Car owners who add power amplifiers want their head unit to control tone, equalizer, time delay and crossover from one place. They need a digital preamplifier and equalizer unit: a box with no controls of its own that sits between the head unit and the amplifiers. Installers screw it to a board under a seat, often reach its plugs by feel, and do not come back to it unless a fuse blows. The owner then changes the fuse without opening the box.

All leads leave from one long side, so that only that side needs room for plugs and cables. A light on top shows that the unit is awake. The optical inputs are often unused and must stay clean. The place is dry and inside the cabin, with no forced air.

It is a middle-priced product. The maker presses sheet metal and assembles electronics by hand. Its dies cannot punch across a sloping face, and it does no milling on sheet parts.

| Item | Target or limit |
|---|---|
| Volume | 20,000 a year |
| Size over everything fitted | 300 wide, 175 deep, 45 mm high at most |
| Mass | 1.4 kg at most |
| Supply | 12 V car system, 1 A at most |
| Signal connections | 10 RCA jacks (4 in, 6 out), 2 optical inputs (F05), 2 round 8-pin bus sockets, 1 mini-DIN 8 service socket |
| Power connections | 3 M4 screw terminals for ring lugs up to 8 mm wide |
| Fuse | 5 A blade fuse, ISO 8820-3 type C; pulls out at 5 to 20 N with the case shut |
| Fixing | four 5 mm tapping screws, driven from above |
| Hand leaning on the top | 100 N |
| Push on a tight plug | 50 N |
| Screwdriver on a terminal | 60 N downward |

The designer's answer:

**What decides the layout**

Eighteen connections share one side, within 300 mm of width that also has to hold the fixing points. Three loads matter: 100 N on the lid, 50 N inward on a jack and 60 N down on a terminal that stands outside the case. Positions below are x from the middle, y back from the hood's front face and z up from the mounting board.

**1. Jacks in two rows**

The optical, bus, service and power connectors take about 139 mm side by side, with room for plugs between them. Ten jacks in one row at 14 mm pitch add 140 mm, and two 11.5 mm flanges add 23 mm. That makes 302 mm before any case wall, so one row at this spacing fails. Two rows of five fit a 245 mm body, 268 mm over the flanges. The jack blocks then top out at z 33.6 (board top 6.6 plus 27), which a 40 mm case covers.

**2. A tray with the connector wall, and a hood**

The wall belongs to the tray. If it belonged to the hood, the hood could not come off without undoing every connector screw. The hood is top, sides, back and flanges in one piece, held by six M3 screws. A moulded box would need a separate screen around the audio circuits; folded steel is its own screen.

**3. Sheet 1 mm thick**

- The two pieces hold about 105,000 mm² of sheet, or 0.82 kg at 1 mm. Everything else drawn adds about 0.24 kg. At 1.5 mm the total is about 1.47 kg, over the limit.
- For 100 N in the middle of the 245 x 145 top, taken as supported along its edges, the sag is 0.17 x 100 x 145² / (210,000 x 1³) = 1.7 mm. Bending stress under a 60 mm palm is about 110 MPa. At 0.8 mm it would be about 180 MPa, enough to dent soft sheet.

The tray is galvanised DX51D; the hood is DC01, painted.

**4. The board slides in under the wall's lip**

The hood's front edge rests on a lip that reaches back to y 6.5. The terminal block's nose reaches forward to y -9.5. The board is therefore lowered 17 mm to the rear, where the nose clears the lip by 1 mm, and then slides forward. This sets several shapes:
- The back rim is 4.5 mm high, so the board's underside at 5 mm passes over it.
- The board has an 18 mm deep notch for the post that takes the hood's back screw.
- Two bridges with sloping ends, pressed up from the floor, carry the board's front.
- Four tabs take the board's screws. One is the earth point, close to the terminals.

Soldered leads end 2.2 mm above the floor.

**5. Plug and screwdriver forces go to steel**

Each jack block has one screw through the wall and one up through the board, so solder is not the only hold. The terminal block is screwed to the board too, and its nose lies 0.5 mm above the lower edge of its window. A hard push on a terminal brings the nose down onto the wall.

**6. Bus sockets in a recess**

A panel sunk 3.5 mm puts the 2.1 mm screw heads below the wall's face and the socket mouths 2 mm behind it. A plug moved along the wall by feel does not strike them. The sockets' thin lugs have no threads, so a tinned steel strip behind them takes the screws and is soldered to the board.

The two openings run up through the panel's sloping edge, which the die cannot punch. It cuts them short and a broach finishes them. A flat wall would save that operation.

**7. Fuse through the right side**

A fuse inside the case fails the brief. The connectors span 225 mm of the 241 mm wall, and the 16 mm left at board level is less than the 19.1 mm of a fuse lying flat on the board. The fuse therefore goes through the hood's side, in a pocket 3 mm deep. Its end is flush with the side, and 3 mm of it can be gripped.

A moulded guide squares the fuse and leads its blades into two phosphor bronze terminals. Each terminal has two arms that press with about 4 N. The pull is 4 arms x 4 N x 2 faces x 0.3 friction, about 10 N.

**8. Heat without a fan**

A linear regulator dropping 12 V to 5 V at 1 A would burn 7 W. A step-down converter at about 80 % efficiency loses about 2.4 W of the unit's 12 W. A finned aluminium sink 24 mm wide, with four fins 12 mm long, has about 38 cm² of free surface, which gives a rise near 63 K at 10 W/m²K. The 12 W also warm the closed case by about 18 K (0.067 m² at 10 W/m²K) and the air inside by about as much again, and the chip runs some 5 K above its sink. Its limit of 125 °C then allows a cabin of only 21 °C.

The sink is therefore 54 mm wide, with eight fins 24 mm long and 6 mm apart. Its outline of 495 mm, 24 mm high, gives about 120 cm² with the top face. The rise is 2.4 / (10 x 0.012) = 20 K, and by this estimate the cabin may reach 125 - 5 - 20 - 36 = 64 °C. The board closes the gaps between the fins from below, which may cost some of that. Before release the unit must pass the full-load test in a hot cabin.

**9. Light and dust**

The LED stands on an 18 mm holder, and an acrylic guide carries its light to a 3.4 mm hole in the top. Soft caps close the optical ports.

**Making it at 20,000 a year**

| Piece | Process | What it asks of the shape |
|---|---|---|
| Tray, hood | progressive dies; the tray's bus openings are then broached and the hood is painted | one thickness, 1 mm bend radius, corner reliefs, extruded collars for threads; earth faces masked |
| Connector cover | progressive die, tin plate | collars for threads in 0.8 mm sheet |
| Fuse terminals | progressive die, tin plate | bend radius of twice the thickness |
| Fuse guide | injection mould with a side core | draft, and a sleeve open to one side |
| LED holder, light guide, caps | injection moulds | draft; holder and caps cored; no undercut on the guide |
| Heat sink | extrusion, sawn, drilled and tapped | one constant section |
| Main board, FR4 1.6 mm | etched, drilled, soldered | all components on top |

**Bought parts**

RCA blocks, optical receivers, bus and service sockets, terminal block, fuse, converter, LED and screws: twelve M3 x 6, one M3 x 8, four M2.5 x 6 and eight 2.9 x 8 tapping. The terminal block brings three M4 x 8.

**Order of assembly**

1. Reflow the surface parts. Screw the converter to its heat sink.
2. Screw the jack blocks, terminal block and fuse guide to the board.
3. Add receivers, sockets, connector cover, fuse terminals, LED on its holder and heat sink; solder, then screw the sink from below.
4. Lower the board into the tray and slide it forward 17 mm.
5. Drive the wall screws, then the four board screws.
6. Glue the light guide into the hood, lower the hood and drive its six screws.
7. Push in the fuse, test, and cap the optical ports.

**Check against the brief**

| Target | Verdict |
|---|---|
| Volume | met for dies and moulds, which suit 20,000 a year; broaching is open, see below |
| Size | met: 268 of 300 over the flanges, 157 of 175 from terminal block to back screw head, 40 of 45 high |
| Mass | met: about 1.06 kg as drawn; 1.2 kg allowed with the small board components, against 1.4 kg |
| Supply current | to be tested; rated 1 A at most |
| Connections | met: 10 RCA, 2 optical, 2 bus, 1 service and 3 M4, all in one wall, terminals at 11 mm pitch with 9.5 mm between barriers for 8 mm lugs |
| Fuse | comes out with the case shut: met; pull to be tested, estimate 10 N |
| Fixing | met: four 5.5 mm holes, clear above for heads up to 9.5 mm |
| 100 N on top | to be tested; estimate 1.7 mm sag, 110 MPa |
| 50 N on a plug | to be tested |
| 60 N on a terminal | to be tested |
| In the cabin, no forced air | to be tested; estimate full load up to 64 °C; the buyer must name the hottest cabin |
| Middle price | not costed |
| Plugs reached by feel | to be tried with cables fitted; jacks at 14 mm pitch |
| Light on top, clean optical inputs | drawn; brightness and the caps' hold to be tested |

**Trade-offs and open points**

- Only 3 mm of the fuse can be gripped, so it takes a puller or pliers. Neither is among the parts; whether to pack a puller is a question for the buyer. The fuse must be out before the hood is lifted.
- The bus sockets stand behind the wall, so their openings let dust in sideways. Nothing is sealed.
- There are no vents. Full load in a hot cabin is the test that matters most for the converter.
- The bus recess costs a broaching operation. This stays open: the brief gives the maker only presses and hand assembly. Unless the maker confirms that it can broach, the wall must be flat there.

design.py (build123d, millimetres) builds the pieces and their assembly, and ends with product, the parts list, where each made piece names the folder of its shop programs. Its other words: bodies: what moves as one, the first standing still; joins: how the copies of a body hold; joints: a tree, each at 0 in the pose drawn; holds_by: the pair that keeps a setting, or hand, or load; flexible: thin and springy; stops: copies that meet at the end of a range; order: each copy with the way it comes from, and how far; show: about six seconds of the product at work; comes_out: pulls right out; yearly: how many are made in a year; spec: the ratings, loads, sizes and flows of such a product.

FILE: design.py
"""Digital preamplifier and equalizer for a 12 V car: a folded steel case round one circuit board."""
from build123d import *


# Case
WIDTH, DEPTH, HEIGHT = 245, 145, 40
T, R = 1, 1  # sheet and inside bend radius
SIDE = WIDTH / 2
M3_CLEAR, M25_CLEAR = 3.6, 3.1  # ISO 273 coarse, for holes that meet across bends
COLLAR_H = 1.1  # extruded and tapped screw holes, four turns of M3
SUNK, POCKET_DEPTH = 3.5, 3  # depth of the bus panel and the fuse pocket; their walls lie at 45 degrees
SIDE_SCREW_Y, SIDE_SCREW_Z = (16.5, DEPTH - 16.5), 11.5
EAR_X, EAR_Z, EAR_R = -9.5, 33, 3.7

# Upper case
FLANGE, FLANGE_R = 11.5, 4
MOUNT_D, MOUNT_X, MOUNT_Y = 5.5, SIDE + 6, (24.5, DEPTH - 24.5)  # for 5 mm tapping screws
LIP_X, LIP_Z, LIP_R, CORNER = 120.3, 36, 1.5, 2.5
BACK_Z = 0.5  # lower edge of the back wall
FUSE_Y, FUSE_Z = 41, 10.8
POCKET_L, POCKET_W, POCKET_R, POCKET_Z = 24, 14.5, 1.5, 13.4
FUSE_SLOT = (20.6, 6.2)  # clears a fuse of full size
RELIEF_L, RELIEF_Z, RELIEF_X = 30, 2, SIDE + 2  # slot through the flange's bend; the pocket is closed above it
LED_X, LED_Y, LED_HOLE = 101, 15, 3.4

# Lower case
PLAY = 0.3  # between hood and tray, at each side and at the back; the uprights spring out to their screws
TRAY_X, TRAY_Y = SIDE - T - PLAY, DEPTH - T - PLAY  # outer faces of the tray's sides and back
WALL_X, WALL_Y, WALL_CHAMFER = 120.5, 2 * T, 1.5  # half width and inner face of the connector wall
FLOOR_X, FLOOR_Y = TRAY_X - 2.5, TRAY_Y - 2.5  # where the reliefs end
WALL_TOP, WALL_LIP_X, WALL_LIP_Y = 36.5, 108, 6.5  # the hood rests on this lip
UPRIGHTS_Y, UPRIGHT_H = ((6, 25), (119, 139)), 37.5
RIM_H, SIDE_RIM_Y, BACK_RIM_X = 4.5, 60, 118
POST_W, POST_H = 12, 17  # upright for the back screw
TAB_W, TAB_REACH, TAB_WINDOW = 10, 5.5, (12.5, 16.5)  # board tabs, stepped up out of the floor
RESTS, REST_L, REST_W = [(x, 17) for x in (-81, 73)], 24, 4  # bridges that carry the board's front as it slides in
EARTH_SCREW = (109.5, 25)  # its tab's window lies behind the side screw, so that the upright stands on whole floor
BACK_SCREWS = [(x, 130) for x in (-94, 8, 94)]
BOARD_SCREWS = [EARTH_SCREW, *BACK_SCREWS]

# Main board
BOARD_Z, BOARD_T = 5, 1.6
DECK = BOARD_Z + BOARD_T
BOARD_X, BOARD_Y, BOARD_R, BOARD_HOLE = 117, (2.5, 141), 1.5, 3.7
FUSE_NOTCH, POST_NOTCH = (4, 31), (16, 18)
LEAD_L, LEAD_PLAY = 3.4, 0.3

# Connectors: x along the wall; heights are above the board, depths behind the wall
JACK_PITCH, JACK_H, JACK_HOLE = 14, 6.5, 11.5
JACK_D, JACK_BORE, JACK_PIN, JACK_OUT, JACK_IN = 8.3, 7.3, 3.2, 7, 6  # RCA phono socket, IEC 60603-11
QUAD_X, PAIR_X = (-103, -46), -74
QUAD, PAIR = (-JACK_PITCH / 2, JACK_PITCH / 2), (JACK_PITCH / 2,)
JACK_X = [x + c for x in QUAD_X for c in QUAD] + [PAIR_X + c for c in PAIR]
JACK_Z = (DECK + JACK_H, DECK + JACK_H + JACK_PITCH)
RCA_SCREW_H, RCA_DEPTH, FOOT_SCREW_Y, PILOT = JACK_H + JACK_PITCH / 2, 13, 6, 2.3
OPTICAL_X, OPTICAL_H, OPTICAL_SCREW_H, OPTICAL_WINDOW = (-21, 1), 4.5, 12, (17.4, 9.6)
PORT, PORT_KEY, PORT_DEPTH, PORT_OUT = 6, 1.2, 8, 2  # square optical port with two keyed corners, JIS F05
BUS_X, BUS_PITCH, BUS_H, BUS_SCREW_H = 32, 22, 7.7, 19.8
BUS_XS = (BUS_X - BUS_PITCH / 2, BUS_X + BUS_PITCH / 2)
BUS_OPENING, BUS_OPENING_Z, BUS_OPENING_R = 16, 22, 0.5
PANEL_L, PANEL_W, PANEL_R = 31, 8, 1.5  # flat of the sunken panel, which is pressed closed and pierced afterwards
PANEL_Z = BUS_OPENING_Z + PANEL_W / 2
SERVICE_X, SERVICE_SCREW_H = 63, 16.5
LUG_T = 0.5
POWER_X, POLE_PITCH, POLE_Y, POWER_WINDOW, POWER_Z = 92, 11, -6.5, (35.5, 20), 17.6
POLES = (-POLE_PITCH, 0, POLE_PITCH)  # remote, +12 V, ground
PLATE_H, PLATE_T, WASHER_T, SCREW_LIFT = 5.4, 1.4, 1.8, 4

# Leads (x, y) about each part's origin, and their diameter
QUAD_LEADS = [(c + x, y) for c in QUAD for x, y in ((-3, 11), (3, 11), (0, 4))], 1
PAIR_LEADS = [(c + x, y) for c in PAIR for x, y in ((-3, 11), (3, 11), (0, 4))], 1
OPTICAL_LEADS = [(x, 10) for x in (-2.54, 0, 2.54)], 0.6
SOCKET_LEADS = [(x, y) for y in (8.5, 11) for x in (-3.75, -1.25, 1.25, 3.75)] + [(0, 4)], 0.6
POWER_LEADS = [(x, 3) for x in POLES], 1.6
POWER_FOOT = (POLE_PITCH / 2, 6.2)
FOOT_SCREWS = [(x, WALL_Y + FOOT_SCREW_Y) for x in (*QUAD_X, PAIR_X)] + [(POWER_X + POWER_FOOT[0], WALL_Y + POWER_FOOT[1])]
CONVERTER_LEADS = [(1.7 * (2 - k), 4.5 if k % 2 else 8.2) for k in range(5)], 0.8
LED_LEADS = [(-1.27, 0), (1.27, 0)], 0.6

# Connector cover
COVER_T, COVER_W, COVER_H, COVER_TOP, COVER_BACK, COVER_COLLAR_H = 0.8, 42, 12, 28, 7.5, 0.9
COVER_LEG, COVER_PIN = 4.5, 1.6
COVER_Y = WALL_Y + SUNK + LUG_T
COVER_LEADS = [(s * (COVER_W - COVER_T) / 2, COVER_BACK - COVER_LEG / 2) for s in (-1, 1)], 1.8

# Fuse, ISO 8820-3 type C, and its terminals
FUSE_BODY, BLADE, BLADE_PITCH = (12.3, 19.1, 5.1), (6.5, 5.2, 0.65), 9.3
CLIP_X = SIDE - FUSE_BODY[0]
FUSE_H = FUSE_Z - DECK

# Fuse terminal; x from the face of the fuse's body
CLIP_T, CLIP_R, CLIP_W, CLIP_PIN = 0.5, 1, 4, 1
CLIP_FRONT, CLIP_NOSE, CLIP_ROOT, CLIP_BACK = -2.9, (-4.1, -4.8), -14.6, -17.5
JAW_H, JAW_GAP, JAW_LEAD = FUSE_H - BLADE[2] / 2, 0.4, 0.9  # the blade lifts each arm 0.25, with 4 N
THROAT, ARM_H = (0.3, 0.6), 1.1  # room under and over the jaws' gap; depth of the spring arm
CLIP_H, CLIP_PIN_X = JAW_H + JAW_GAP + THROAT[1] + ARM_H, (-4.5, -13.5)
CLIP_LEADS = [(x, s * (CLIP_W - CLIP_T) / 2) for s in (-1, 1) for x in CLIP_PIN_X], 1.1

# Fuse guide; x as for the terminal
SLEEVE, SLEEVE_L, SLEEVE_W, SLEEVE_LEAD = (19.5, 5.5), 7.5, 22.4, 0.6
FUNNEL_W, FUNNEL_L, BLADE_SLOT, FUNNEL_WALL = 8.3, 2.1, (5.7, 1.1), 2.6
SLEEVE_FOOT, SLEEVE_BOSS = (-1.2, 13.6), 6.4
SLEEVE_PEGS = [(-0.8, y) for y in (-9.6, 0)], 2
FOOT_SCREWS.append((CLIP_X + SLEEVE_FOOT[0], FUSE_Y + SLEEVE_FOOT[1]))

# Heat sink
SINK_X, SINK_Y = 63, 56
SINK_W, SINK_H, SINK_BASE, SINK_HOLE_H = 54, 24, 3.5, 18.5
SINK_BOSS = 9  # the base's thickness between the middle fins, where both screws go in
SINK_TAP, SINK_DRILL = 6, 7.5
SINK_FOOT = (SINK_X, SINK_Y - SINK_BOSS / 2)
FINS, FIN_T, FIN_L, FIN_BACK, FIN_R = 8, 1.5, 24, 4, 0.6
TAB_T = 1.3  # TO-220

# Indicator
HOLDER_D, HOLDER_BORE, HOLDER_H, HOLDER_TOP, HOLDER_HOLE = 6, 4.2, 18, 1.2, 1
GUIDE_FLANGE, GUIDE_D, GUIDE_L, GUIDE_PEG = (14, 8, 1.5), 4, 8, 3

# Optical cap
CAP, CAP_R, CAP_PLUG, CAP_CORE, CAP_RIB = (8, 10, 9), 1, 6, 3.4, 0.25
DRAFT = 1

UP = (Align.CENTER, Align.CENTER, Align.MIN)
BEHIND = (Align.CENTER, Align.MIN, Align.MIN)


def front(y):
    """The plane across the product at y: x, z as seen from the front, its normal toward the viewer."""
    return Plane.XZ.offset(-y)


def folded(plane, points, t=T, r=R):
    """Section of a sheet, bent along a middle line."""
    with BuildSketch(plane) as section:
        with BuildLine():
            FilletPolyline(*points, radius=r + t / 2)
        trace(line_width=t)
    return section.sketch


def dent(plane, l, w, r, depth):
    """The room that a pressed recess takes behind a plane; l, w and r are those of its flat."""
    with BuildPart() as room:
        with BuildSketch(plane):
            RectangleRounded(l + 2 * depth, w + 2 * depth, r + depth)
        extrude(amount=depth, taper=45)
    return room.part


def leads(pattern, top=0):
    """Round leads from a part's underside down through the board."""
    places, d = pattern
    with BuildPart() as pins:
        with Locations(*[(x, y, -LEAD_L) for x, y in places]):
            Cylinder(d / 2, LEAD_L + top, align=UP)
    return pins.part


def make_upper_case():
    m = T / 2
    with BuildPart() as hood:
        # Top, sides and mounting flanges
        half = [(SIDE - m, HEIGHT - m), (SIDE - m, m), (SIDE + FLANGE, m)]
        extrude(folded(Plane.XZ, [(-x, z) for x, z in half[::-1]] + half), DEPTH, dir=(0, 1, 0))
        fillet([e for e in hood.edges().filter_by(Axis.Z) if abs(e.center().X) > SIDE + FLANGE - T], FLANGE_R)
        with Locations((0, 0, HEIGHT), (0, DEPTH, HEIGHT)):
            Box(WIDTH, 2 * CORNER, 2 * (R + T), mode=Mode.SUBTRACT)
        # Front lip with its screw ear; back wall
        ends = [(m, LIP_Z + LIP_R), (m, HEIGHT - m), (DEPTH - m, HEIGHT - m), (DEPTH - m, BACK_Z)]
        extrude(folded(Plane.YZ, ends), LIP_X, both=True)
        with BuildSketch(front(T)) as lip:
            with Locations((0, LIP_Z)):
                Rectangle(2 * LIP_X, HEIGHT - R - T - LIP_Z, align=(Align.CENTER, Align.MIN))
            with Locations((EAR_X, EAR_Z)):
                Circle(EAR_R)
                Rectangle(2 * EAR_R, LIP_Z - EAR_Z, align=(Align.CENTER, Align.MIN))
            fillet(lip.vertices().filter_by_position(Axis.Y, LIP_Z - 0.1, LIP_Z + 0.1), LIP_R)
        extrude(amount=T)
        # Fuse pocket in the right side
        pocket = Plane((SIDE, FUSE_Y, POCKET_Z), x_dir=(0, 1, 0), z_dir=(-1, 0, 0))
        for offset, mode in ((T, Mode.ADD), (0, Mode.SUBTRACT)):
            add(dent(pocket.offset(offset), POCKET_L, POCKET_W, POCKET_R, POCKET_DEPTH), mode=mode)
        with BuildSketch(Plane.YZ.offset(RELIEF_X)):
            with Locations((FUSE_Y, FUSE_Z)):
                RectangleRounded(*FUSE_SLOT, 0.5)
            with Locations((FUSE_Y, 0)):
                RectangleRounded(RELIEF_L, 2 * RELIEF_Z, 0.5)
        extrude(amount=-10, mode=Mode.SUBTRACT)
        # Holes: mounting, indicator, case screws
        with Locations(*[(s * MOUNT_X, y, T) for s in (-1, 1) for y in MOUNT_Y]):
            Hole(MOUNT_D / 2, T)
        with Locations((LED_X, LED_Y, HEIGHT)):
            Hole(LED_HOLE / 2, T)
        with Locations(*case_screws()):
            Hole(M3_CLEAR / 2, T)
    return hood.part


def case_screws():
    """Seats of the six screws round the hood, their z pointing outward."""
    sides = [Location((s * SIDE, y, SIDE_SCREW_Z), (0, s * 90, 0)) for s in (-1, 1) for y in SIDE_SCREW_Y]
    back = Location((EAR_X, DEPTH, SIDE_SCREW_Z), (-90, 0, 0))
    return [*sides, Location((EAR_X, 0, EAR_Z), (90, 0, 0)), back]


def wall_holes():
    """Round holes of the connector wall: x, z, diameter."""
    return ([(x, z, JACK_HOLE) for x in JACK_X for z in JACK_Z]
            + [(x, DECK + RCA_SCREW_H, M3_CLEAR) for x in (*QUAD_X, PAIR_X)]
            + [(x, DECK + OPTICAL_SCREW_H, M25_CLEAR) for x in OPTICAL_X]
            + [(SERVICE_X, DECK + JACK_H, JACK_HOLE), (SERVICE_X, DECK + SERVICE_SCREW_H, M3_CLEAR)])


def wall_windows():
    """Rectangular openings of the connector wall: x, z, width, height."""
    return [(x, DECK + OPTICAL_H, *OPTICAL_WINDOW) for x in OPTICAL_X] + [(POWER_X, POWER_Z, *POWER_WINDOW)]


def make_lower_case():
    m = T / 2
    side, back, face, top = TRAY_X - m, TRAY_Y - m, WALL_Y - m, HEIGHT - T - m
    with BuildPart() as tray:
        # Floor, connector wall and its lip
        extrude(folded(Plane.YZ, [(FLOOR_Y, m), (face, m), (face, top), (WALL_LIP_Y, top)]), WALL_X, both=True)
        with BuildSketch(Plane.XZ):
            Polygon((FLOOR_X, 0), (WALL_X, 0), (WALL_X, R + T + WALL_CHAMFER), (FLOOR_X, R + T), align=None)
            with Locations((WALL_LIP_X, WALL_TOP)):
                Rectangle(SIDE, HEIGHT, align=Align.MIN)
            mirror(about=Plane.YZ)
        extrude(amount=-DEPTH, mode=Mode.SUBTRACT)
        # Corner uprights, low rims and the post for the back screw
        for s in (-1, 1):
            for (y0, y1), h in (*[(y, UPRIGHT_H) for y in UPRIGHTS_Y], ((SIDE_RIM_Y, UPRIGHTS_Y[1][0]), RIM_H)):
                extrude(folded(front(y0), [(s * FLOOR_X, m), (s * side, m), (s * side, h)]), y1 - y0, dir=(0, 1, 0))
        for x, half, h in ((0, BACK_RIM_X, RIM_H), (EAR_X, POST_W / 2, POST_H)):
            extrude(folded(Plane.YZ.offset(x), [(FLOOR_Y, m), (back, m), (back, h)]), half, both=True)
        # Board tabs, each over its own window
        for x, y in BOARD_SCREWS:
            root = y - TAB_REACH - R - T
            with BuildSketch():
                with Locations((x, root)):
                    RectangleRounded(*TAB_WINDOW, 0.5, align=(Align.CENTER, Align.MIN))
            extrude(amount=T, mode=Mode.SUBTRACT)
            step = [(root, m), (y - TAB_REACH, m), (y - TAB_REACH, BOARD_Z - m), (y, BOARD_Z - m)]
            extrude(folded(Plane.YZ.offset(x), step), TAB_W / 2, both=True)
            with Locations((x, y, BOARD_Z - T)):
                Cylinder(TAB_W / 2, T, align=UP)
        # Bridges
        for x, y in RESTS:
            for z, mode in ((T, Mode.ADD), (0, Mode.SUBTRACT)):
                with BuildSketch(Plane.YZ.offset(x)):
                    with Locations((y, z)):
                        Trapezoid(REST_L, BOARD_Z - T, 45, align=(Align.CENTER, Align.MIN))
                extrude(amount=REST_W / 2, both=True, mode=mode)
        # Tapped collars
        gaps = [PLAY] * 4 + [0, PLAY]
        with Locations(*[seat * Pos(Z=-T - gap) for seat, gap in zip(case_screws(), gaps)], *[Pos(x, y, BOARD_Z) for x, y in BOARD_SCREWS]):
            Cylinder((3 + T) / 2, T + COLLAR_H, align=(Align.CENTER, Align.CENTER, Align.MAX))
            Hole(3 / 2, T + COLLAR_H)
        # Openings for the connectors
        with BuildSketch(front(WALL_Y)):
            for x, z, d in wall_holes():
                with Locations((x, z)):
                    Circle(d / 2)
            for x, z, w, h in wall_windows():
                with Locations((x, z)):
                    RectangleRounded(w, h, 1)
        extrude(amount=T, mode=Mode.SUBTRACT)
        # Sunken panel over the bus sockets; the web between their two openings runs up into it
        panel = Plane((BUS_X, WALL_Y - T, PANEL_Z), x_dir=(1, 0, 0), z_dir=(0, 1, 0))
        for offset, mode in ((T, Mode.ADD), (0, Mode.SUBTRACT)):
            add(dent(panel.offset(offset), PANEL_L, PANEL_W, PANEL_R, SUNK), mode=mode)
        with BuildSketch(front(WALL_Y + SUNK)) as mouths:
            with Locations(*[(x, DECK + BUS_H) for x in BUS_XS]):
                Circle(BUS_OPENING / 2)
                Rectangle(BUS_OPENING, BUS_OPENING_Z - DECK - BUS_H, align=(Align.CENTER, Align.MIN))
            with Locations((BUS_X, BUS_OPENING_Z)):
                Rectangle(PANEL_L, PANEL_W, align=(Align.CENTER, Align.MIN), mode=Mode.SUBTRACT)
            fillet(mouths.vertices().group_by(Axis.Y)[-1], BUS_OPENING_R)
        extrude(amount=T + SUNK, mode=Mode.SUBTRACT)
        with Locations(*[on_wall(x, BUS_SCREW_H, WALL_Y - T + SUNK) for x in BUS_XS]):
            Hole(M25_CLEAR / 2, T)
    return tray.part


def seated_parts():
    """Parts that stand in the board's holes: x, y, leads."""
    return [*[(x, WALL_Y, QUAD_LEADS) for x in QUAD_X], (PAIR_X, WALL_Y, PAIR_LEADS),
            *[(x, WALL_Y, OPTICAL_LEADS) for x in OPTICAL_X],
            *[(x, WALL_Y + SUNK, SOCKET_LEADS) for x in BUS_XS], (BUS_X, COVER_Y, COVER_LEADS),
            (SERVICE_X, WALL_Y, SOCKET_LEADS), (POWER_X, WALL_Y, POWER_LEADS),
            *[(CLIP_X, FUSE_Y + s * BLADE_PITCH / 2, CLIP_LEADS) for s in (-1, 1)], (CLIP_X, FUSE_Y, SLEEVE_PEGS),
            (SINK_X, SINK_Y, CONVERTER_LEADS), (LED_X, LED_Y, LED_LEADS)]


def make_main_board():
    with BuildPart() as board:
        with BuildSketch() as outline:
            with Locations((0, BOARD_Y[0])):
                Rectangle(2 * BOARD_X, BOARD_Y[1] - BOARD_Y[0], align=(Align.CENTER, Align.MIN))
            with Locations((BOARD_X, FUSE_Y)):
                Rectangle(*FUSE_NOTCH, align=(Align.MAX, Align.CENTER), mode=Mode.SUBTRACT)
            with Locations((EAR_X, BOARD_Y[1])):  # lets the board slide forward past the post
                Rectangle(*POST_NOTCH, align=(Align.CENTER, Align.MAX), mode=Mode.SUBTRACT)
            fillet(outline.vertices(), BOARD_R)
            with Locations(*BOARD_SCREWS, *FOOT_SCREWS, SINK_FOOT):
                Circle(BOARD_HOLE / 2, mode=Mode.SUBTRACT)
            for x0, y0, (places, d) in seated_parts():
                with Locations(*[(x0 + x, y0 + y) for x, y in places]):
                    Circle((d + LEAD_PLAY) / 2, mode=Mode.SUBTRACT)
        extrude(amount=BOARD_T)
    return board.part


def make_connector_cover():
    """Backs the sunken panel and takes the bus sockets' screws; its legs are soldered in and earth it."""
    m = COVER_T / 2
    x = COVER_W / 2 - m
    with BuildPart() as cover:
        strip = [(-x, COVER_BACK), (-x, m), (x, m), (x, COVER_BACK)]
        extrude(folded(Plane.XY.offset(COVER_TOP), strip, COVER_T, COVER_T), COVER_H, dir=(0, 0, -1))
        with Locations(*COVER_LEADS[0]):
            Box(COVER_T, COVER_LEG, COVER_TOP, align=UP)
            Box(COVER_T, COVER_PIN, 2 * LEAD_L)
        with Locations(*[Location((s * BUS_PITCH / 2, 0, BUS_SCREW_H), (-90, 0, 0)) for s in (-1, 1)]):
            Cylinder((2.5 + COVER_T) / 2, COVER_T + COVER_COLLAR_H, align=UP)
            Hole(2.5 / 2, COVER_T + COVER_COLLAR_H)
    return cover.part


def fork_slot():
    """The edge of a fork's slot, from the lower lip to the upper: x, z."""
    lower = [(CLIP_FRONT, JAW_H - JAW_LEAD), *[(x, JAW_H) for x in CLIP_NOSE], (CLIP_NOSE[1] - THROAT[1], JAW_H - THROAT[0]), (CLIP_ROOT, JAW_H - THROAT[0])]
    z = JAW_H + JAW_GAP
    upper = [(CLIP_ROOT, z + THROAT[1]), (CLIP_NOSE[1] - THROAT[1], z + THROAT[1]), *[(x, z) for x in CLIP_NOSE[::-1]], (CLIP_FRONT, z + JAW_LEAD)]
    return lower + upper


def make_fuse_terminal():
    """Two forks folded into a U that stands on four pins; each fork's spring arm presses the blade on the jaw below it."""
    x, y = CLIP_BACK + CLIP_T / 2, (CLIP_W - CLIP_T) / 2
    with BuildPart() as clip:
        extrude(folded(Plane.XY, [(CLIP_FRONT, -y), (x, -y), (x, y), (CLIP_FRONT, y)], CLIP_T, CLIP_R), CLIP_H, dir=(0, 0, 1))
        with BuildSketch(Plane.XZ) as slot:
            Polygon(*fork_slot(), align=None)
            fillet(slot.vertices().group_by(Axis.X)[0], CLIP_T)
        extrude(amount=CLIP_W, both=True, mode=Mode.SUBTRACT)
        with Locations(*CLIP_LEADS[0]):
            Box(CLIP_PIN, CLIP_T, LEAD_L, align=(Align.CENTER, Align.CENTER, Align.MAX))
    return clip.part

def fuse_way(out):
    """The room in the fuse guide, from x = out inward: a sleeve for the fuse's body, then a funnel and a slot for each blade."""
    def across(x, y=0):
        return Plane((x, y, FUSE_H), x_dir=(0, 1, 0), z_dir=(1, 0, 0))

    with BuildPart() as room:
        with BuildSketch(across(0)):
            Rectangle(*SLEEVE)
        extrude(amount=SLEEVE_L - SLEEVE_LEAD, taper=-DRAFT / 2)
        extrude(room.faces().sort_by(Axis.X)[-1], SLEEVE_LEAD, taper=-45)
        extrude(room.faces().sort_by(Axis.X)[-1], out - SLEEVE_L)
        for y in (-BLADE_PITCH / 2, BLADE_PITCH / 2):
            for x, size in ((0, (FUNNEL_W, SLEEVE[1])), (-FUNNEL_L, BLADE_SLOT)):
                with BuildSketch(across(x, y)):
                    Rectangle(*size)
            loft()
            with BuildSketch(across(-FUNNEL_L, y)):
                Rectangle(*BLADE_SLOT)
            extrude(amount=FUNNEL_L - FUNNEL_WALL)
    return room.part

def make_fuse_guide():
    """Leads the blades into the terminals, stops the fuse's body, and keeps both from the steel."""
    with BuildPart() as guide:
        with BuildSketch():
            with Locations((-FUNNEL_WALL, 0)):
                Rectangle(FUNNEL_WALL + SLEEVE_L, SLEEVE_W, align=(Align.MIN, Align.CENTER))
        extrude(amount=2 * FUSE_H, taper=DRAFT / 2)
        with BuildSketch():
            with Locations(SLEEVE_FOOT):
                Circle(SLEEVE_BOSS / 2)
        extrude(amount=2 * FUSE_H, taper=DRAFT / 2)
        with Locations(SLEEVE_FOOT):
            Hole(PILOT / 2)
        with Locations(*SLEEVE_PEGS[0]):
            Cylinder(SLEEVE_PEGS[1] / 2, BOARD_T, align=(Align.CENTER, Align.CENTER, Align.MAX))
        chamfer(guide.edges().group_by(Axis.Z)[0], 0.3)
        add(fuse_way(SLEEVE_L + 1), mode=Mode.SUBTRACT)
    return guide.part


def make_heat_sink():
    pitch = (SINK_W - FIN_T) / (FINS - 1)
    with BuildPart() as sink:
        with BuildSketch() as profile:
            Rectangle(SINK_W, SINK_BASE, align=(Align.CENTER, Align.MAX))
            Rectangle(pitch, SINK_BOSS, align=(Align.CENTER, Align.MAX))
            with GridLocations(pitch, 0, FINS, 1):
                Rectangle(FIN_T, SINK_BASE + FIN_L, align=(Align.CENTER, Align.MAX))
            with GridLocations(SINK_W - FIN_T, 0, 2, 1):
                Rectangle(FIN_T, FIN_BACK, align=(Align.CENTER, Align.MIN))
            fillet(profile.vertices(), FIN_R)
        extrude(amount=SINK_H)
        with Locations(Location((0, 0, SINK_HOLE_H), (-90, 0, 0))):
            Hole(3 / 2, SINK_BOSS)  # M3, for the converter
        with Locations(Location((0, -SINK_BOSS / 2, 0), (180, 0, 0))):
            Hole(3 / 2, SINK_TAP)  # M3, for the screw through the board
            Hole(2.5 / 2, SINK_DRILL)
    return sink.part


def make_led_holder():
    with BuildPart() as holder:
        with BuildSketch():
            Circle(HOLDER_D / 2)
        extrude(amount=HOLDER_H, taper=DRAFT / 2)
        with BuildSketch():
            Circle(HOLDER_BORE / 2)
        extrude(amount=HOLDER_H - HOLDER_TOP, taper=DRAFT / 2, mode=Mode.SUBTRACT)
        with Locations(*[(x, y, HOLDER_H) for x, y in LED_LEADS[0]]):
            Hole(HOLDER_HOLE / 2, HOLDER_TOP)
    return holder.part


def make_light_guide():
    """Its flange lies under the hood, at z = 0."""
    l, w, t = GUIDE_FLANGE
    with BuildPart() as guide:
        with BuildSketch():
            RectangleRounded(l, w, 1)
        extrude(amount=-t, taper=DRAFT)
        with BuildSketch():
            Circle(GUIDE_D / 2)
        extrude(amount=-GUIDE_L, taper=DRAFT)
        with BuildSketch():
            Circle(GUIDE_PEG / 2)
        extrude(amount=T, taper=DRAFT)
    return guide.part


def make_optical_cap():
    """The grip stands above z = 0; the plug, below it, holds in the port by four ribs."""
    h, w, l = CAP
    with BuildPart() as cap:
        with BuildSketch():
            RectangleRounded(h, w, CAP_R)
        extrude(amount=l, taper=DRAFT)
        fillet(cap.edges().group_by(Axis.Z)[-1], CAP_R / 2)
        with BuildSketch():  # ribs with a lead-in
            SlotOverall(PORT + 2 * CAP_RIB, 1.4)
        rib = extrude(amount=1 - CAP_PLUG, taper=DRAFT / 2, mode=Mode.PRIVATE)
        with PolarLocations(0, 2, angular_range=180):
            add(rib.chamfer(2 * CAP_RIB, None, rib.edges().group_by(Axis.Z)[0]))
        with BuildSketch():  # its corners clear the port's keys
            RectangleRounded(PORT - 0.2, PORT - 0.2, 2)
        extrude(amount=-CAP_PLUG, taper=DRAFT / 2)
        with BuildSketch(Plane.XY.offset(-CAP_PLUG)):
            Circle(CAP_CORE / 2)
        extrude(amount=CAP_PLUG + l - 2, taper=DRAFT / 2, mode=Mode.SUBTRACT)
    return cap.part


# Bought parts. Each connector has its origin on the board, at the face that lies against the wall.

def make_rca_block(columns, pattern):
    left, right = min(columns[0], 1.5) - 6, columns[-1] + 6
    with BuildPart() as block:
        with Locations(((left + right) / 2, 0)):
            Box(right - left, RCA_DEPTH, 2 * JACK_H + JACK_PITCH, align=BEHIND)
        with Locations(*[Location((c, 0, z - DECK), (90, 0, 0)) for c in columns for z in JACK_Z]):
            Cylinder(JACK_HOLE / 2 - 0.4, T, align=UP)
            Hole(JACK_D / 2, JACK_IN - T)
        with Locations(Location((0, 0, RCA_SCREW_H), (90, 0, 0)), Location((0, FOOT_SCREW_Y, 0), (180, 0, 0))):
            Hole(PILOT / 2, 8.5)
        add(leads(pattern))
    return block.part


def make_rca_sleeve():
    with BuildPart() as sleeve:
        Cylinder(JACK_D / 2, JACK_IN + JACK_OUT, align=UP)
        fillet(sleeve.edges().sort_by(Axis.Z)[-1], 0.4)
        Hole(JACK_BORE / 2)
    return sleeve.part


def make_rca_insulator():
    with BuildPart() as insulator:
        Cylinder(JACK_BORE / 2, JACK_IN + JACK_OUT - 0.3, align=UP)
        Hole(JACK_PIN / 2)
        chamfer(insulator.edges().group_by(Axis.Z)[-1].sort_by(SortBy.RADIUS)[0], 0.4)
    return insulator.part


def make_optical_receiver():
    with BuildPart() as receiver:
        with BuildSketch(front(12)):
            with Locations((0, OPTICAL_H)):
                RectangleRounded(OPTICAL_WINDOW[0] - 0.8, 2 * OPTICAL_H, 0.8)
        extrude(amount=12 + PORT_OUT)
        Box(8, 6, OPTICAL_SCREW_H + 3.5, align=BEHIND)  # screw lug
        with BuildSketch(front(-PORT_OUT)) as port:
            with Locations((0, OPTICAL_H)):
                Rectangle(PORT, PORT)
                chamfer(port.vertices().group_by(Axis.Y)[0], PORT_KEY)
                with GridLocations(12.6, 0, 2, 1):  # for the plug's two catches
                    Rectangle(1.6, 4)
        extrude(amount=-PORT_DEPTH, mode=Mode.SUBTRACT)
        with Locations(Location((0, 0, OPTICAL_SCREW_H), (90, 0, 0))):
            Hole(2.5 / 2, 6)
        add(leads(OPTICAL_LEADS))
    return receiver.part


def make_socket(width, height, shell_d):
    """Body of an 8-pin round socket."""
    contacts = [(-2.2, 2), (0, 2), (2.2, 2), (-2.5, 0), (-0.6, 0), (2.5, 0), (-1.3, -2), (1.3, -2)]
    with BuildPart() as socket:
        with Locations((0, LUG_T)):
            Box(width, 12.5, 2 * height, align=BEHIND)
        with BuildSketch(front(LUG_T)):
            with Locations((0, height)):
                Circle(shell_d / 2)
                Circle(shell_d / 2 - 0.8, mode=Mode.SUBTRACT)
                with Locations(*contacts):
                    Circle(0.5)
        extrude(amount=-7, mode=Mode.SUBTRACT)
        add(leads(SOCKET_LEADS))
    return socket.part


def make_shell(height, bore, outside, out, screw_h, hole):
    """A socket's metal mouth, with the lug that is screwed to the wall."""
    with BuildPart() as shell:
        with BuildSketch(front(LUG_T)):
            with Locations((0, height)):
                Circle(outside / 2)
            with Locations((0, (height + screw_h) / 2)):
                SlotCenterToCenter(screw_h - height, 7, rotation=90)
        extrude(amount=LUG_T)
        with Locations(Location((0, 0, height), (90, 0, 0))):
            Cylinder(bore / 2 + LUG_T, out, align=UP)
            Hole(bore / 2)
        with Locations(Location((0, 0, screw_h), (-90, 0, 0))):
            if hole == 3:  # tapped collar
                Cylinder(2.1, 2, align=UP)
            Hole(hole / 2)
    return shell.part


def make_terminal_block():
    width, out, low, top = 3 * POLE_PITCH + 1.5, 11.5, POWER_Z - DECK - 9.5, POWER_Z - DECK + 9.5
    with BuildPart() as block:
        Box(width, 9.5, top, align=BEHIND)
        with BuildSketch(Plane.YZ) as nose:
            Polygon((0, low), (0, top), (-2, top), (-2, 16.5), (-out, 16.5), (-out, low), align=None)
            fillet(nose.vertices().group_by(Axis.X)[0], 1.2)
        extrude(amount=width / 2, both=True)
        with Locations(*[(x, POLE_Y - 0.5, PLATE_H) for x in POLES]):
            Box(POLE_PITCH - 1.5, 10, top, align=UP, mode=Mode.SUBTRACT)
        with Locations(*[(x, POLE_Y, PLATE_H) for x in POLES]):
            Hole(5.4 / 2)
        with Locations(Location(POWER_FOOT + (0,), (180, 0, 0))):
            Hole(PILOT / 2, 8.5)
        add(leads(POWER_LEADS))
    return block.part


def make_terminal_plate():
    with BuildPart() as plate:
        Box(8.8, 9, PLATE_T, align=UP)
        Cylinder(5.4 / 2, 2, align=(Align.CENTER, Align.CENTER, Align.MAX))
        Hole(4 / 2)  # M4
    return plate.part


def make_terminal_washer():
    with BuildPart() as washer:
        with BuildSketch():
            RectangleRounded(8.2, 8.2, 1.2)
        extrude(amount=WASHER_T)
        chamfer(washer.edges().group_by(Axis.Z)[-1], 0.7)
        Hole(4.3 / 2)
    return washer.part


def make_fuse():
    l, w, t = FUSE_BODY
    with BuildPart() as fuse:
        with BuildSketch(Plane.YZ.offset(l)):
            RectangleRounded(w, t, 1)
        extrude(amount=-2)
        Box(l, w - 0.7, t - 1.1, align=(Align.MIN, Align.CENTER, Align.CENTER))
        with GridLocations(0, BLADE_PITCH, 1, 2):
            Box(*BLADE, align=(Align.MAX, Align.CENTER, Align.CENTER))
        chamfer(fuse.edges().filter_by(Axis.Y).group_by(Axis.X)[0], 0.25)
    return fuse.part


def make_converter():
    """TO-220 with five staggered leads; the back of its tab lies at y = 0."""
    with BuildPart() as chip:
        with Locations((0, 0, SINK_HOLE_H - 12.5)):
            Box(10.2, TAB_T, 15.3, align=BEHIND)
            Box(10.2, 4.5, 9, align=BEHIND)
        with Locations(Location((0, 0, SINK_HOLE_H), (90, 0, 0))):
            Hole(3.8 / 2)
        add(leads(CONVERTER_LEADS, top=4))
        for x, y in CONVERTER_LEADS[0]:
            with Locations((x, 2.5, 3.6)):
                Box(0.9, y - 2, 0.5, align=BEHIND)
                Box(0.9, 0.5, 3, align=BEHIND)
    return chip.part


def make_led():
    with BuildPart() as led:
        with Locations((0, 0, HOLDER_H)):
            Cylinder(3.8 / 2, 1, align=UP)
            Cylinder(3 / 2, 5.2, align=UP)
        fillet(led.edges().sort_by(Axis.Z)[-1], 1.4)
        add(leads(LED_LEADS, top=HOLDER_H))
    return led.part


def make_screw(d, length, head_d, head_h, point=0):
    """Pan head screw with a cross recess."""
    with BuildPart() as screw:
        Cylinder(head_d / 2, head_h, align=UP)
        fillet(screw.edges().sort_by(Axis.Z)[-1], head_h * 0.55)
        Cylinder(d / 2, length, align=(Align.CENTER, Align.CENTER, Align.MAX))
        if point:
            chamfer(screw.edges().sort_by(Axis.Z)[0], point)
        with BuildSketch(Plane.XY.offset(head_h)):
            Rectangle(d, d / 4)
            Rectangle(d / 4, d)
        extrude(amount=-head_h * 0.6, mode=Mode.SUBTRACT)
    return screw.part


def on_board(x, y=WALL_Y, h=0):
    return Location((x, y, DECK + h))


def on_wall(x, h, y=WALL_Y - T):
    """A place on the wall's outer face, its z pointing at the viewer."""
    return Location((x, y, DECK + h), (90, 0, 0))


if __name__ == "__main__":
    m3, m25, m4 = make_screw(3, 6, 5.6, 2.4), make_screw(2.5, 6, 5, 2.1), make_screw(4, 8, 8, 3.1)
    tapping = make_screw(2.9, 8, 5.5, 2.4, point=1.1)
    quad, sleeve, insulator = make_rca_block(QUAD, QUAD_LEADS), make_rca_sleeve(), make_rca_insulator()
    receiver, cap, clip = make_optical_receiver(), make_optical_cap(), make_fuse_terminal()
    bus, bus_shell = make_socket(BUS_OPENING, BUS_H, 11), make_shell(BUS_H, 11, 12, 2.5, BUS_SCREW_H, M25_CLEAR)
    plate, washer = make_terminal_plate(), make_terminal_washer()
    jack_y = WALL_Y - T + JACK_IN
    poles = [on_board(POWER_X + x, WALL_Y + POLE_Y, PLATE_H) for x in POLES]
    assembly = Compound(children=[
        Location() * make_lower_case(),  # Lower case-1
        Location() * make_upper_case(),  # Upper case-1
        Location((0, 0, BOARD_Z)) * make_main_board(),  # Main board-1
        on_board(BUS_X, COVER_Y) * make_connector_cover(),  # Connector cover-1
        *[on_board(CLIP_X, FUSE_Y + s * BLADE_PITCH / 2) * clip for s in (-1, 1)],  # Fuse terminal
        on_board(CLIP_X, FUSE_Y) * make_fuse_guide(),  # Fuse guide-1
        on_board(SINK_X, SINK_Y) * make_heat_sink(),  # Heat sink-1
        on_board(LED_X, LED_Y) * make_led_holder(),  # LED holder-1
        Location((LED_X, LED_Y, HEIGHT - T)) * make_light_guide(),  # Light guide-1
        *[on_wall(x, OPTICAL_H, WALL_Y - PORT_OUT) * Rot(Z=-90) * cap for x in OPTICAL_X],  # Optical cap
        *[on_board(x) * quad for x in QUAD_X],  # RCA four-way block
        on_board(PAIR_X) * make_rca_block(PAIR, PAIR_LEADS),  # RCA two-way block-1
        *[on_wall(x, z - DECK, jack_y) * sleeve for x in JACK_X for z in JACK_Z],  # RCA sleeve
        *[on_wall(x, JACK_H, jack_y) * insulator for x in JACK_X],  # RCA right insulator
        *[on_wall(x, JACK_H + JACK_PITCH, jack_y) * insulator for x in JACK_X],  # RCA left insulator
        *[on_board(x) * receiver for x in OPTICAL_X],  # Optical receiver
        *[on_board(x, WALL_Y + SUNK) * bus for x in BUS_XS],  # Bus socket
        *[on_board(x, WALL_Y + SUNK) * bus_shell for x in BUS_XS],  # Bus shell
        on_board(SERVICE_X) * make_socket(14, JACK_H, 9.7),  # Service socket-1
        on_board(SERVICE_X) * make_shell(JACK_H, 9.7, 12.6, T, SERVICE_SCREW_H, 3),  # Service shell-1
        on_board(POWER_X) * make_terminal_block(),  # Terminal block-1
        *[pole * plate for pole in poles],  # Terminal plate
        *[pole * Pos(Z=PLATE_T) * washer for pole in poles],  # Terminal washer
        *[pole * Pos(Z=PLATE_T + WASHER_T + SCREW_LIFT) * m4 for pole in poles],  # Terminal screw
        Location((CLIP_X, FUSE_Y, FUSE_Z)) * make_fuse(),  # Fuse-1
        on_board(SINK_X, SINK_Y) * make_converter(),  # Converter-1
        on_board(LED_X, LED_Y) * make_led(),  # LED-1
        *[seat * m3 for seat in case_screws()],  # Case screw, thread lock
        *[on_board(x, y) * m3 for x, y in BOARD_SCREWS],  # Board screw, thread lock
        Location((*SINK_FOOT, BOARD_Z), (180, 0, 0)) * m3,  # Board screw, thread lock-5
        on_wall(SERVICE_X, SERVICE_SCREW_H) * m3,  # Service screw, thread lock-1
        *[on_wall(x, OPTICAL_SCREW_H) * m25 for x in OPTICAL_X],  # Socket screw, thread lock
        *[on_wall(x, BUS_SCREW_H, WALL_Y - T + SUNK) * m25 for x in BUS_XS],  # Socket screw, thread lock
        *[on_wall(x, RCA_SCREW_H) * tapping for x in (*QUAD_X, PAIR_X)],  # Jack screw
        *[Location((x, y, BOARD_Z), (180, 0, 0)) * tapping for x, y in FOOT_SCREWS],  # Foot screw
        on_board(SINK_X, SINK_Y + TAB_T, SINK_HOLE_H) * Rot(X=-90) * make_screw(3, 8, 5.6, 2.4),  # Sink screw, thread lock-1
    ])


def copies(name, *numbers):
    return [f"{name}-{n}" for n in numbers]


def put(names, way, travel):
    return {"put": names, "from": way, "travel": travel}


def jacks(*columns):
    """The sleeves and insulators that come in an RCA block."""
    return [name for c in columns for name in (*copies("RCA sleeve", 2 * c - 1, 2 * c), f"RCA right insulator-{c}", f"RCA left insulator-{c}")]


def thread(d, pitch, start, end):
    return {"male": False, "d": d, "pitch": pitch, "from": start, "to": end}


RCA = "RCA phono jack block, right angle, board mount, 14 mm pitch"
BUS = "8-pin round bus socket, right angle, shielded"
SERVICE = "mini-DIN 8 socket, right angle, shielded, with panel lug"
TERMINALS = "barrier terminal block, 3 poles M4, 11 mm pitch, 20 A"
ABOVE, BELOW, FRONT, BACK, LEFT, RIGHT = [0, 0, 1], [0, 0, -1], [0, -1, 0], [0, 1, 0], [-1, 0, 0], [1, 0, 0]
BLOCKS = [*copies("RCA four-way block", 1, 2), "RCA two-way block-1"]
SOLDERED = [*BLOCKS, *copies("Optical receiver", 1, 2), *copies("Bus socket", 1, 2), "Service socket-1", "Terminal block-1",
            "Connector cover-1", *copies("Fuse terminal", 1, 2), "Converter-1", "LED-1"]
TIGHT = -round(SCREW_LIFT / 0.7 * 360)  # degrees until a terminal screw seats on its washer

product = {
    "name": "Car audio digital preamplifier and equalizer",
    "yearly": 20000,
    "pieces": {
        "Lower case": {"folder": "lower_case", "material": "galvanised steel DX51D", "finish": "zinc steel"},
        "Upper case": {"folder": "upper_case", "material": "steel DC01", "finish": "#a9abae paint"},
        "Main board": {"folder": "main_board", "material": "FR4", "finish": "green plastic"},
        "Connector cover": {"folder": "connector_cover", "material": "steel DC01", "finish": "tin"},
        "Fuse terminal": {"folder": "fuse_terminal", "material": "phosphor bronze", "finish": "tin", "flexible": True},
        "Fuse guide": {"folder": "fuse_guide", "material": "PBT-GF30 V0", "finish": "black plastic"},
        "Heat sink": {"folder": "heat_sink", "material": "aluminium 6063-T6", "finish": "aluminium"},
        "LED holder": {"folder": "led_holder", "material": "PA6", "finish": "black plastic"},
        "Light guide": {"folder": "light_guide", "material": "acrylic", "finish": "clear"},
        "Optical cap": {"folder": "optical_cap", "material": "TPE", "finish": "black plastic"},
        "RCA four-way block": {"bought": RCA, "material": "PBT-GF30", "finish": "black plastic", "grams": 9},
        "RCA two-way block": {"bought": RCA, "material": "PBT-GF30", "finish": "black plastic", "grams": 5},
        "RCA sleeve": {"bought": RCA, "material": "brass C260", "finish": "nickel"},
        "RCA right insulator": {"bought": RCA, "material": "ABS", "finish": "#8c1414 plastic"},
        "RCA left insulator": {"bought": RCA, "material": "ABS", "finish": "white plastic"},
        "Optical receiver": {"bought": "optical audio receiver module, F05 port, 3.3 V", "material": "PBT-GF30", "finish": "black plastic", "grams": 3,
                             "threads": [thread(2.5, 0.45, [0, 0, OPTICAL_SCREW_H], [0, 6, OPTICAL_SCREW_H])]},
        "Bus socket": {"bought": BUS, "material": "PBT-GF30", "finish": "black plastic", "grams": 4},
        "Bus shell": {"bought": BUS, "material": "brass C260", "finish": "nickel"},
        "Service socket": {"bought": SERVICE, "material": "PBT-GF30", "finish": "black plastic", "grams": 3},
        "Service shell": {"bought": SERVICE, "material": "brass C260", "finish": "nickel",
                          "threads": [thread(3, 0.5, [0, 0, SERVICE_SCREW_H], [0, 2, SERVICE_SCREW_H])]},
        "Terminal block": {"bought": TERMINALS, "material": "PBT-GF30", "finish": "black plastic", "grams": 12},
        "Terminal plate": {"bought": TERMINALS, "material": "brass C260", "finish": "nickel", "threads": [thread(4, 0.7, [0, 0, PLATE_T], [0, 0, -2])]},
        "Terminal washer": {"bought": TERMINALS, "material": "brass C260", "finish": "nickel"},
        "Terminal screw": {"bought": "ISO7045 M4x8", "finish": "nickel"},
        "Fuse": {"bought": "automotive blade fuse 5 A 32 V, ISO 8820-3 type C", "material": "PA6", "finish": "#7a5230 plastic", "grams": 1.5},
        "Converter": {"bought": "step-down converter LM2596T-5, TO-220-5, 5 V 3 A", "material": "copper", "finish": "black plastic", "grams": 2},
        "LED": {"bought": "LED 3 mm green 2 V 6 mA, long leads", "finish": "green plastic", "grams": 0.2},
        "Case screw, thread lock": {"bought": "ISO7045 M3x6"},
        "Board screw, thread lock": {"bought": "ISO7045 M3x6"},
        "Service screw, thread lock": {"bought": "ISO7045 M3x6"},
        "Socket screw, thread lock": {"bought": "ISO7045 M2.5x6", "finish": "blackened steel"},
        "Jack screw": {"bought": "TAPPING 2.9x8", "finish": "blackened steel"},
        "Foot screw": {"bought": "TAPPING 2.9x8", "finish": "blackened steel"},
        "Sink screw, thread lock": {"bought": "ISO7045 M3x8"},
    },
    "bodies": {"case": [], "fuse": ["Fuse-1"], **{f"cap {n}": [f"Optical cap-{n}"] for n in (1, 2)},
               **{f"screw {n}": [f"Terminal screw-{n}"] for n in (1, 2, 3)}},
    "joins": [*[[name, "Main board-1", "solder"] for name in SOLDERED], ["Light guide-1", "Upper case-1", "glue"],
              *[[f"RCA sleeve-{n + 1}", BLOCKS[n // 4], "press"] for n in range(10)],
              *[[f"Terminal plate-{n}", "Terminal block-1", "press"] for n in (1, 2, 3)]],
    "joints": [
        {"name": "fuse", "type": "slide", "on": "case", "moves": "fuse", "at": [CLIP_X, FUSE_Y, FUSE_Z], "axis": RIGHT, "range": [0, 22],
         "comes_out": True, "holds_by": ["Fuse terminal-1", "Fuse-1"]},  # both terminals grip it, with 8 N each
        *[{"name": f"cap {n}", "type": "slide", "on": "case", "moves": f"cap {n}", "at": [x, WALL_Y - PORT_OUT, DECK + OPTICAL_H], "axis": FRONT,
           "range": [0, 14], "comes_out": True, "holds_by": [f"Optical cap-{n}", f"Optical receiver-{n}"]} for n, x in enumerate(OPTICAL_X, 1)],
        *[{"name": f"terminal {n}", "type": "screw", "on": "case", "moves": f"screw {n}", "at": [POWER_X + x, WALL_Y + POLE_Y, DECK + PLATE_H],
           "axis": ABOVE, "pitch": 0.7, "range": [TIGHT, 1200], "comes_out": True} for n, x in enumerate(POLES, 1)],
    ],
    "stops": [{"joint": f"terminal {n}", "at": TIGHT, "between": [f"Terminal screw-{n}", f"Terminal washer-{n}"]} for n in (1, 2, 3)],

    "order": [
        {"group": "converter", "steps": [{"put": ["Heat sink-1"]}, put(["Converter-1"], BACK, 15), put(["Sink screw, thread lock-1"], BACK, 15)]},
        {"group": "board", "steps": [
            {"put": ["Main board-1"]},
            put(["RCA four-way block-1", *jacks(1, 2)], ABOVE, 10),
            put(["RCA four-way block-2", *jacks(3, 4)], ABOVE, 10),
            put(["RCA two-way block-1", *jacks(5)], ABOVE, 35),
            put(["Terminal block-1", *copies("Terminal plate", 1, 2, 3), *copies("Terminal washer", 1, 2, 3)], ABOVE, 30),
            put(copies("Terminal screw", 1, 2, 3), ABOVE, 20),
            put(["Fuse guide-1"], ABOVE, 35),
            put(copies("Foot screw", 1, 2, 3, 4, 5), BELOW, 15),
            put(copies("Optical receiver", 1, 2), ABOVE, 35),
            put(["Bus socket-1", "Bus shell-1"], ABOVE, 35),
            put(["Bus socket-2", "Bus shell-2"], ABOVE, 35),
            put(["Service socket-1", "Service shell-1"], ABOVE, 35),
            put(["Connector cover-1"], ABOVE, 35),
            put(copies("Fuse terminal", 1, 2), ABOVE, 35),
            put(["LED holder-1"], ABOVE, 35),
            put(["LED-1"], ABOVE, 35),
            put(["@converter"], ABOVE, 35),
            put(["Board screw, thread lock-5"], BELOW, 15)]},
        {"group": "hood", "steps": [{"put": ["Upper case-1"]}, put(["Light guide-1"], BELOW, 45)]},
        {"put": ["Lower case-1"]},
        {"put": ["@board"], "path": [[0, 17, 0], [0, 0, 45]]},
        put([*copies("Jack screw", 1, 2, 3), *copies("Socket screw, thread lock", 1, 2, 3, 4), "Service screw, thread lock-1"], FRONT, 22),
        put(copies("Board screw, thread lock", 1, 2, 3, 4), ABOVE, 42),
        put(["@hood"], ABOVE, 45),
        put(copies("Case screw, thread lock", 1, 2), LEFT, 20),
        put(copies("Case screw, thread lock", 3, 4), RIGHT, 20),
        put(["Case screw, thread lock-5"], FRONT, 20),
        put(["Case screw, thread lock-6"], BACK, 15),
        put(["Fuse-1"], RIGHT, 32),
        put(copies("Optical cap", 1, 2), FRONT, 20),
    ],
    "show": [
        {"move": {"cap 1": 14, "cap 2": 14}, "seconds": 1},
        {"move": {f"terminal {n}": TIGHT for n in (1, 2, 3)}, "seconds": 1.5},
        {"move": {"fuse": 22}, "seconds": 0.8},
        {"move": {"fuse": 0}, "seconds": 0.8},
        {"light": True, "seconds": 2},
    ],
    "spec": {"size": [WIDTH + 2 * FLANGE, None, HEIGHT], "grams": 1200, "volts": 12, "watts": 12, "use": "vehicle",  # rated 1 A at most; mounted in the cabin
             "loads": [{"on": "Upper case-1", "newtons": 100, "way": BELOW, "at": [0, DEPTH / 2, HEIGHT]},  # a hand on the hood
                       {"on": "RCA sleeve-2", "newtons": 50, "way": BACK},  # a tight plug
                       {"on": "Terminal block-1", "newtons": 60, "way": BELOW, "at": [POWER_X, WALL_Y + POLE_Y, DECK + PLATE_H]}]},  # a screwdriver
}
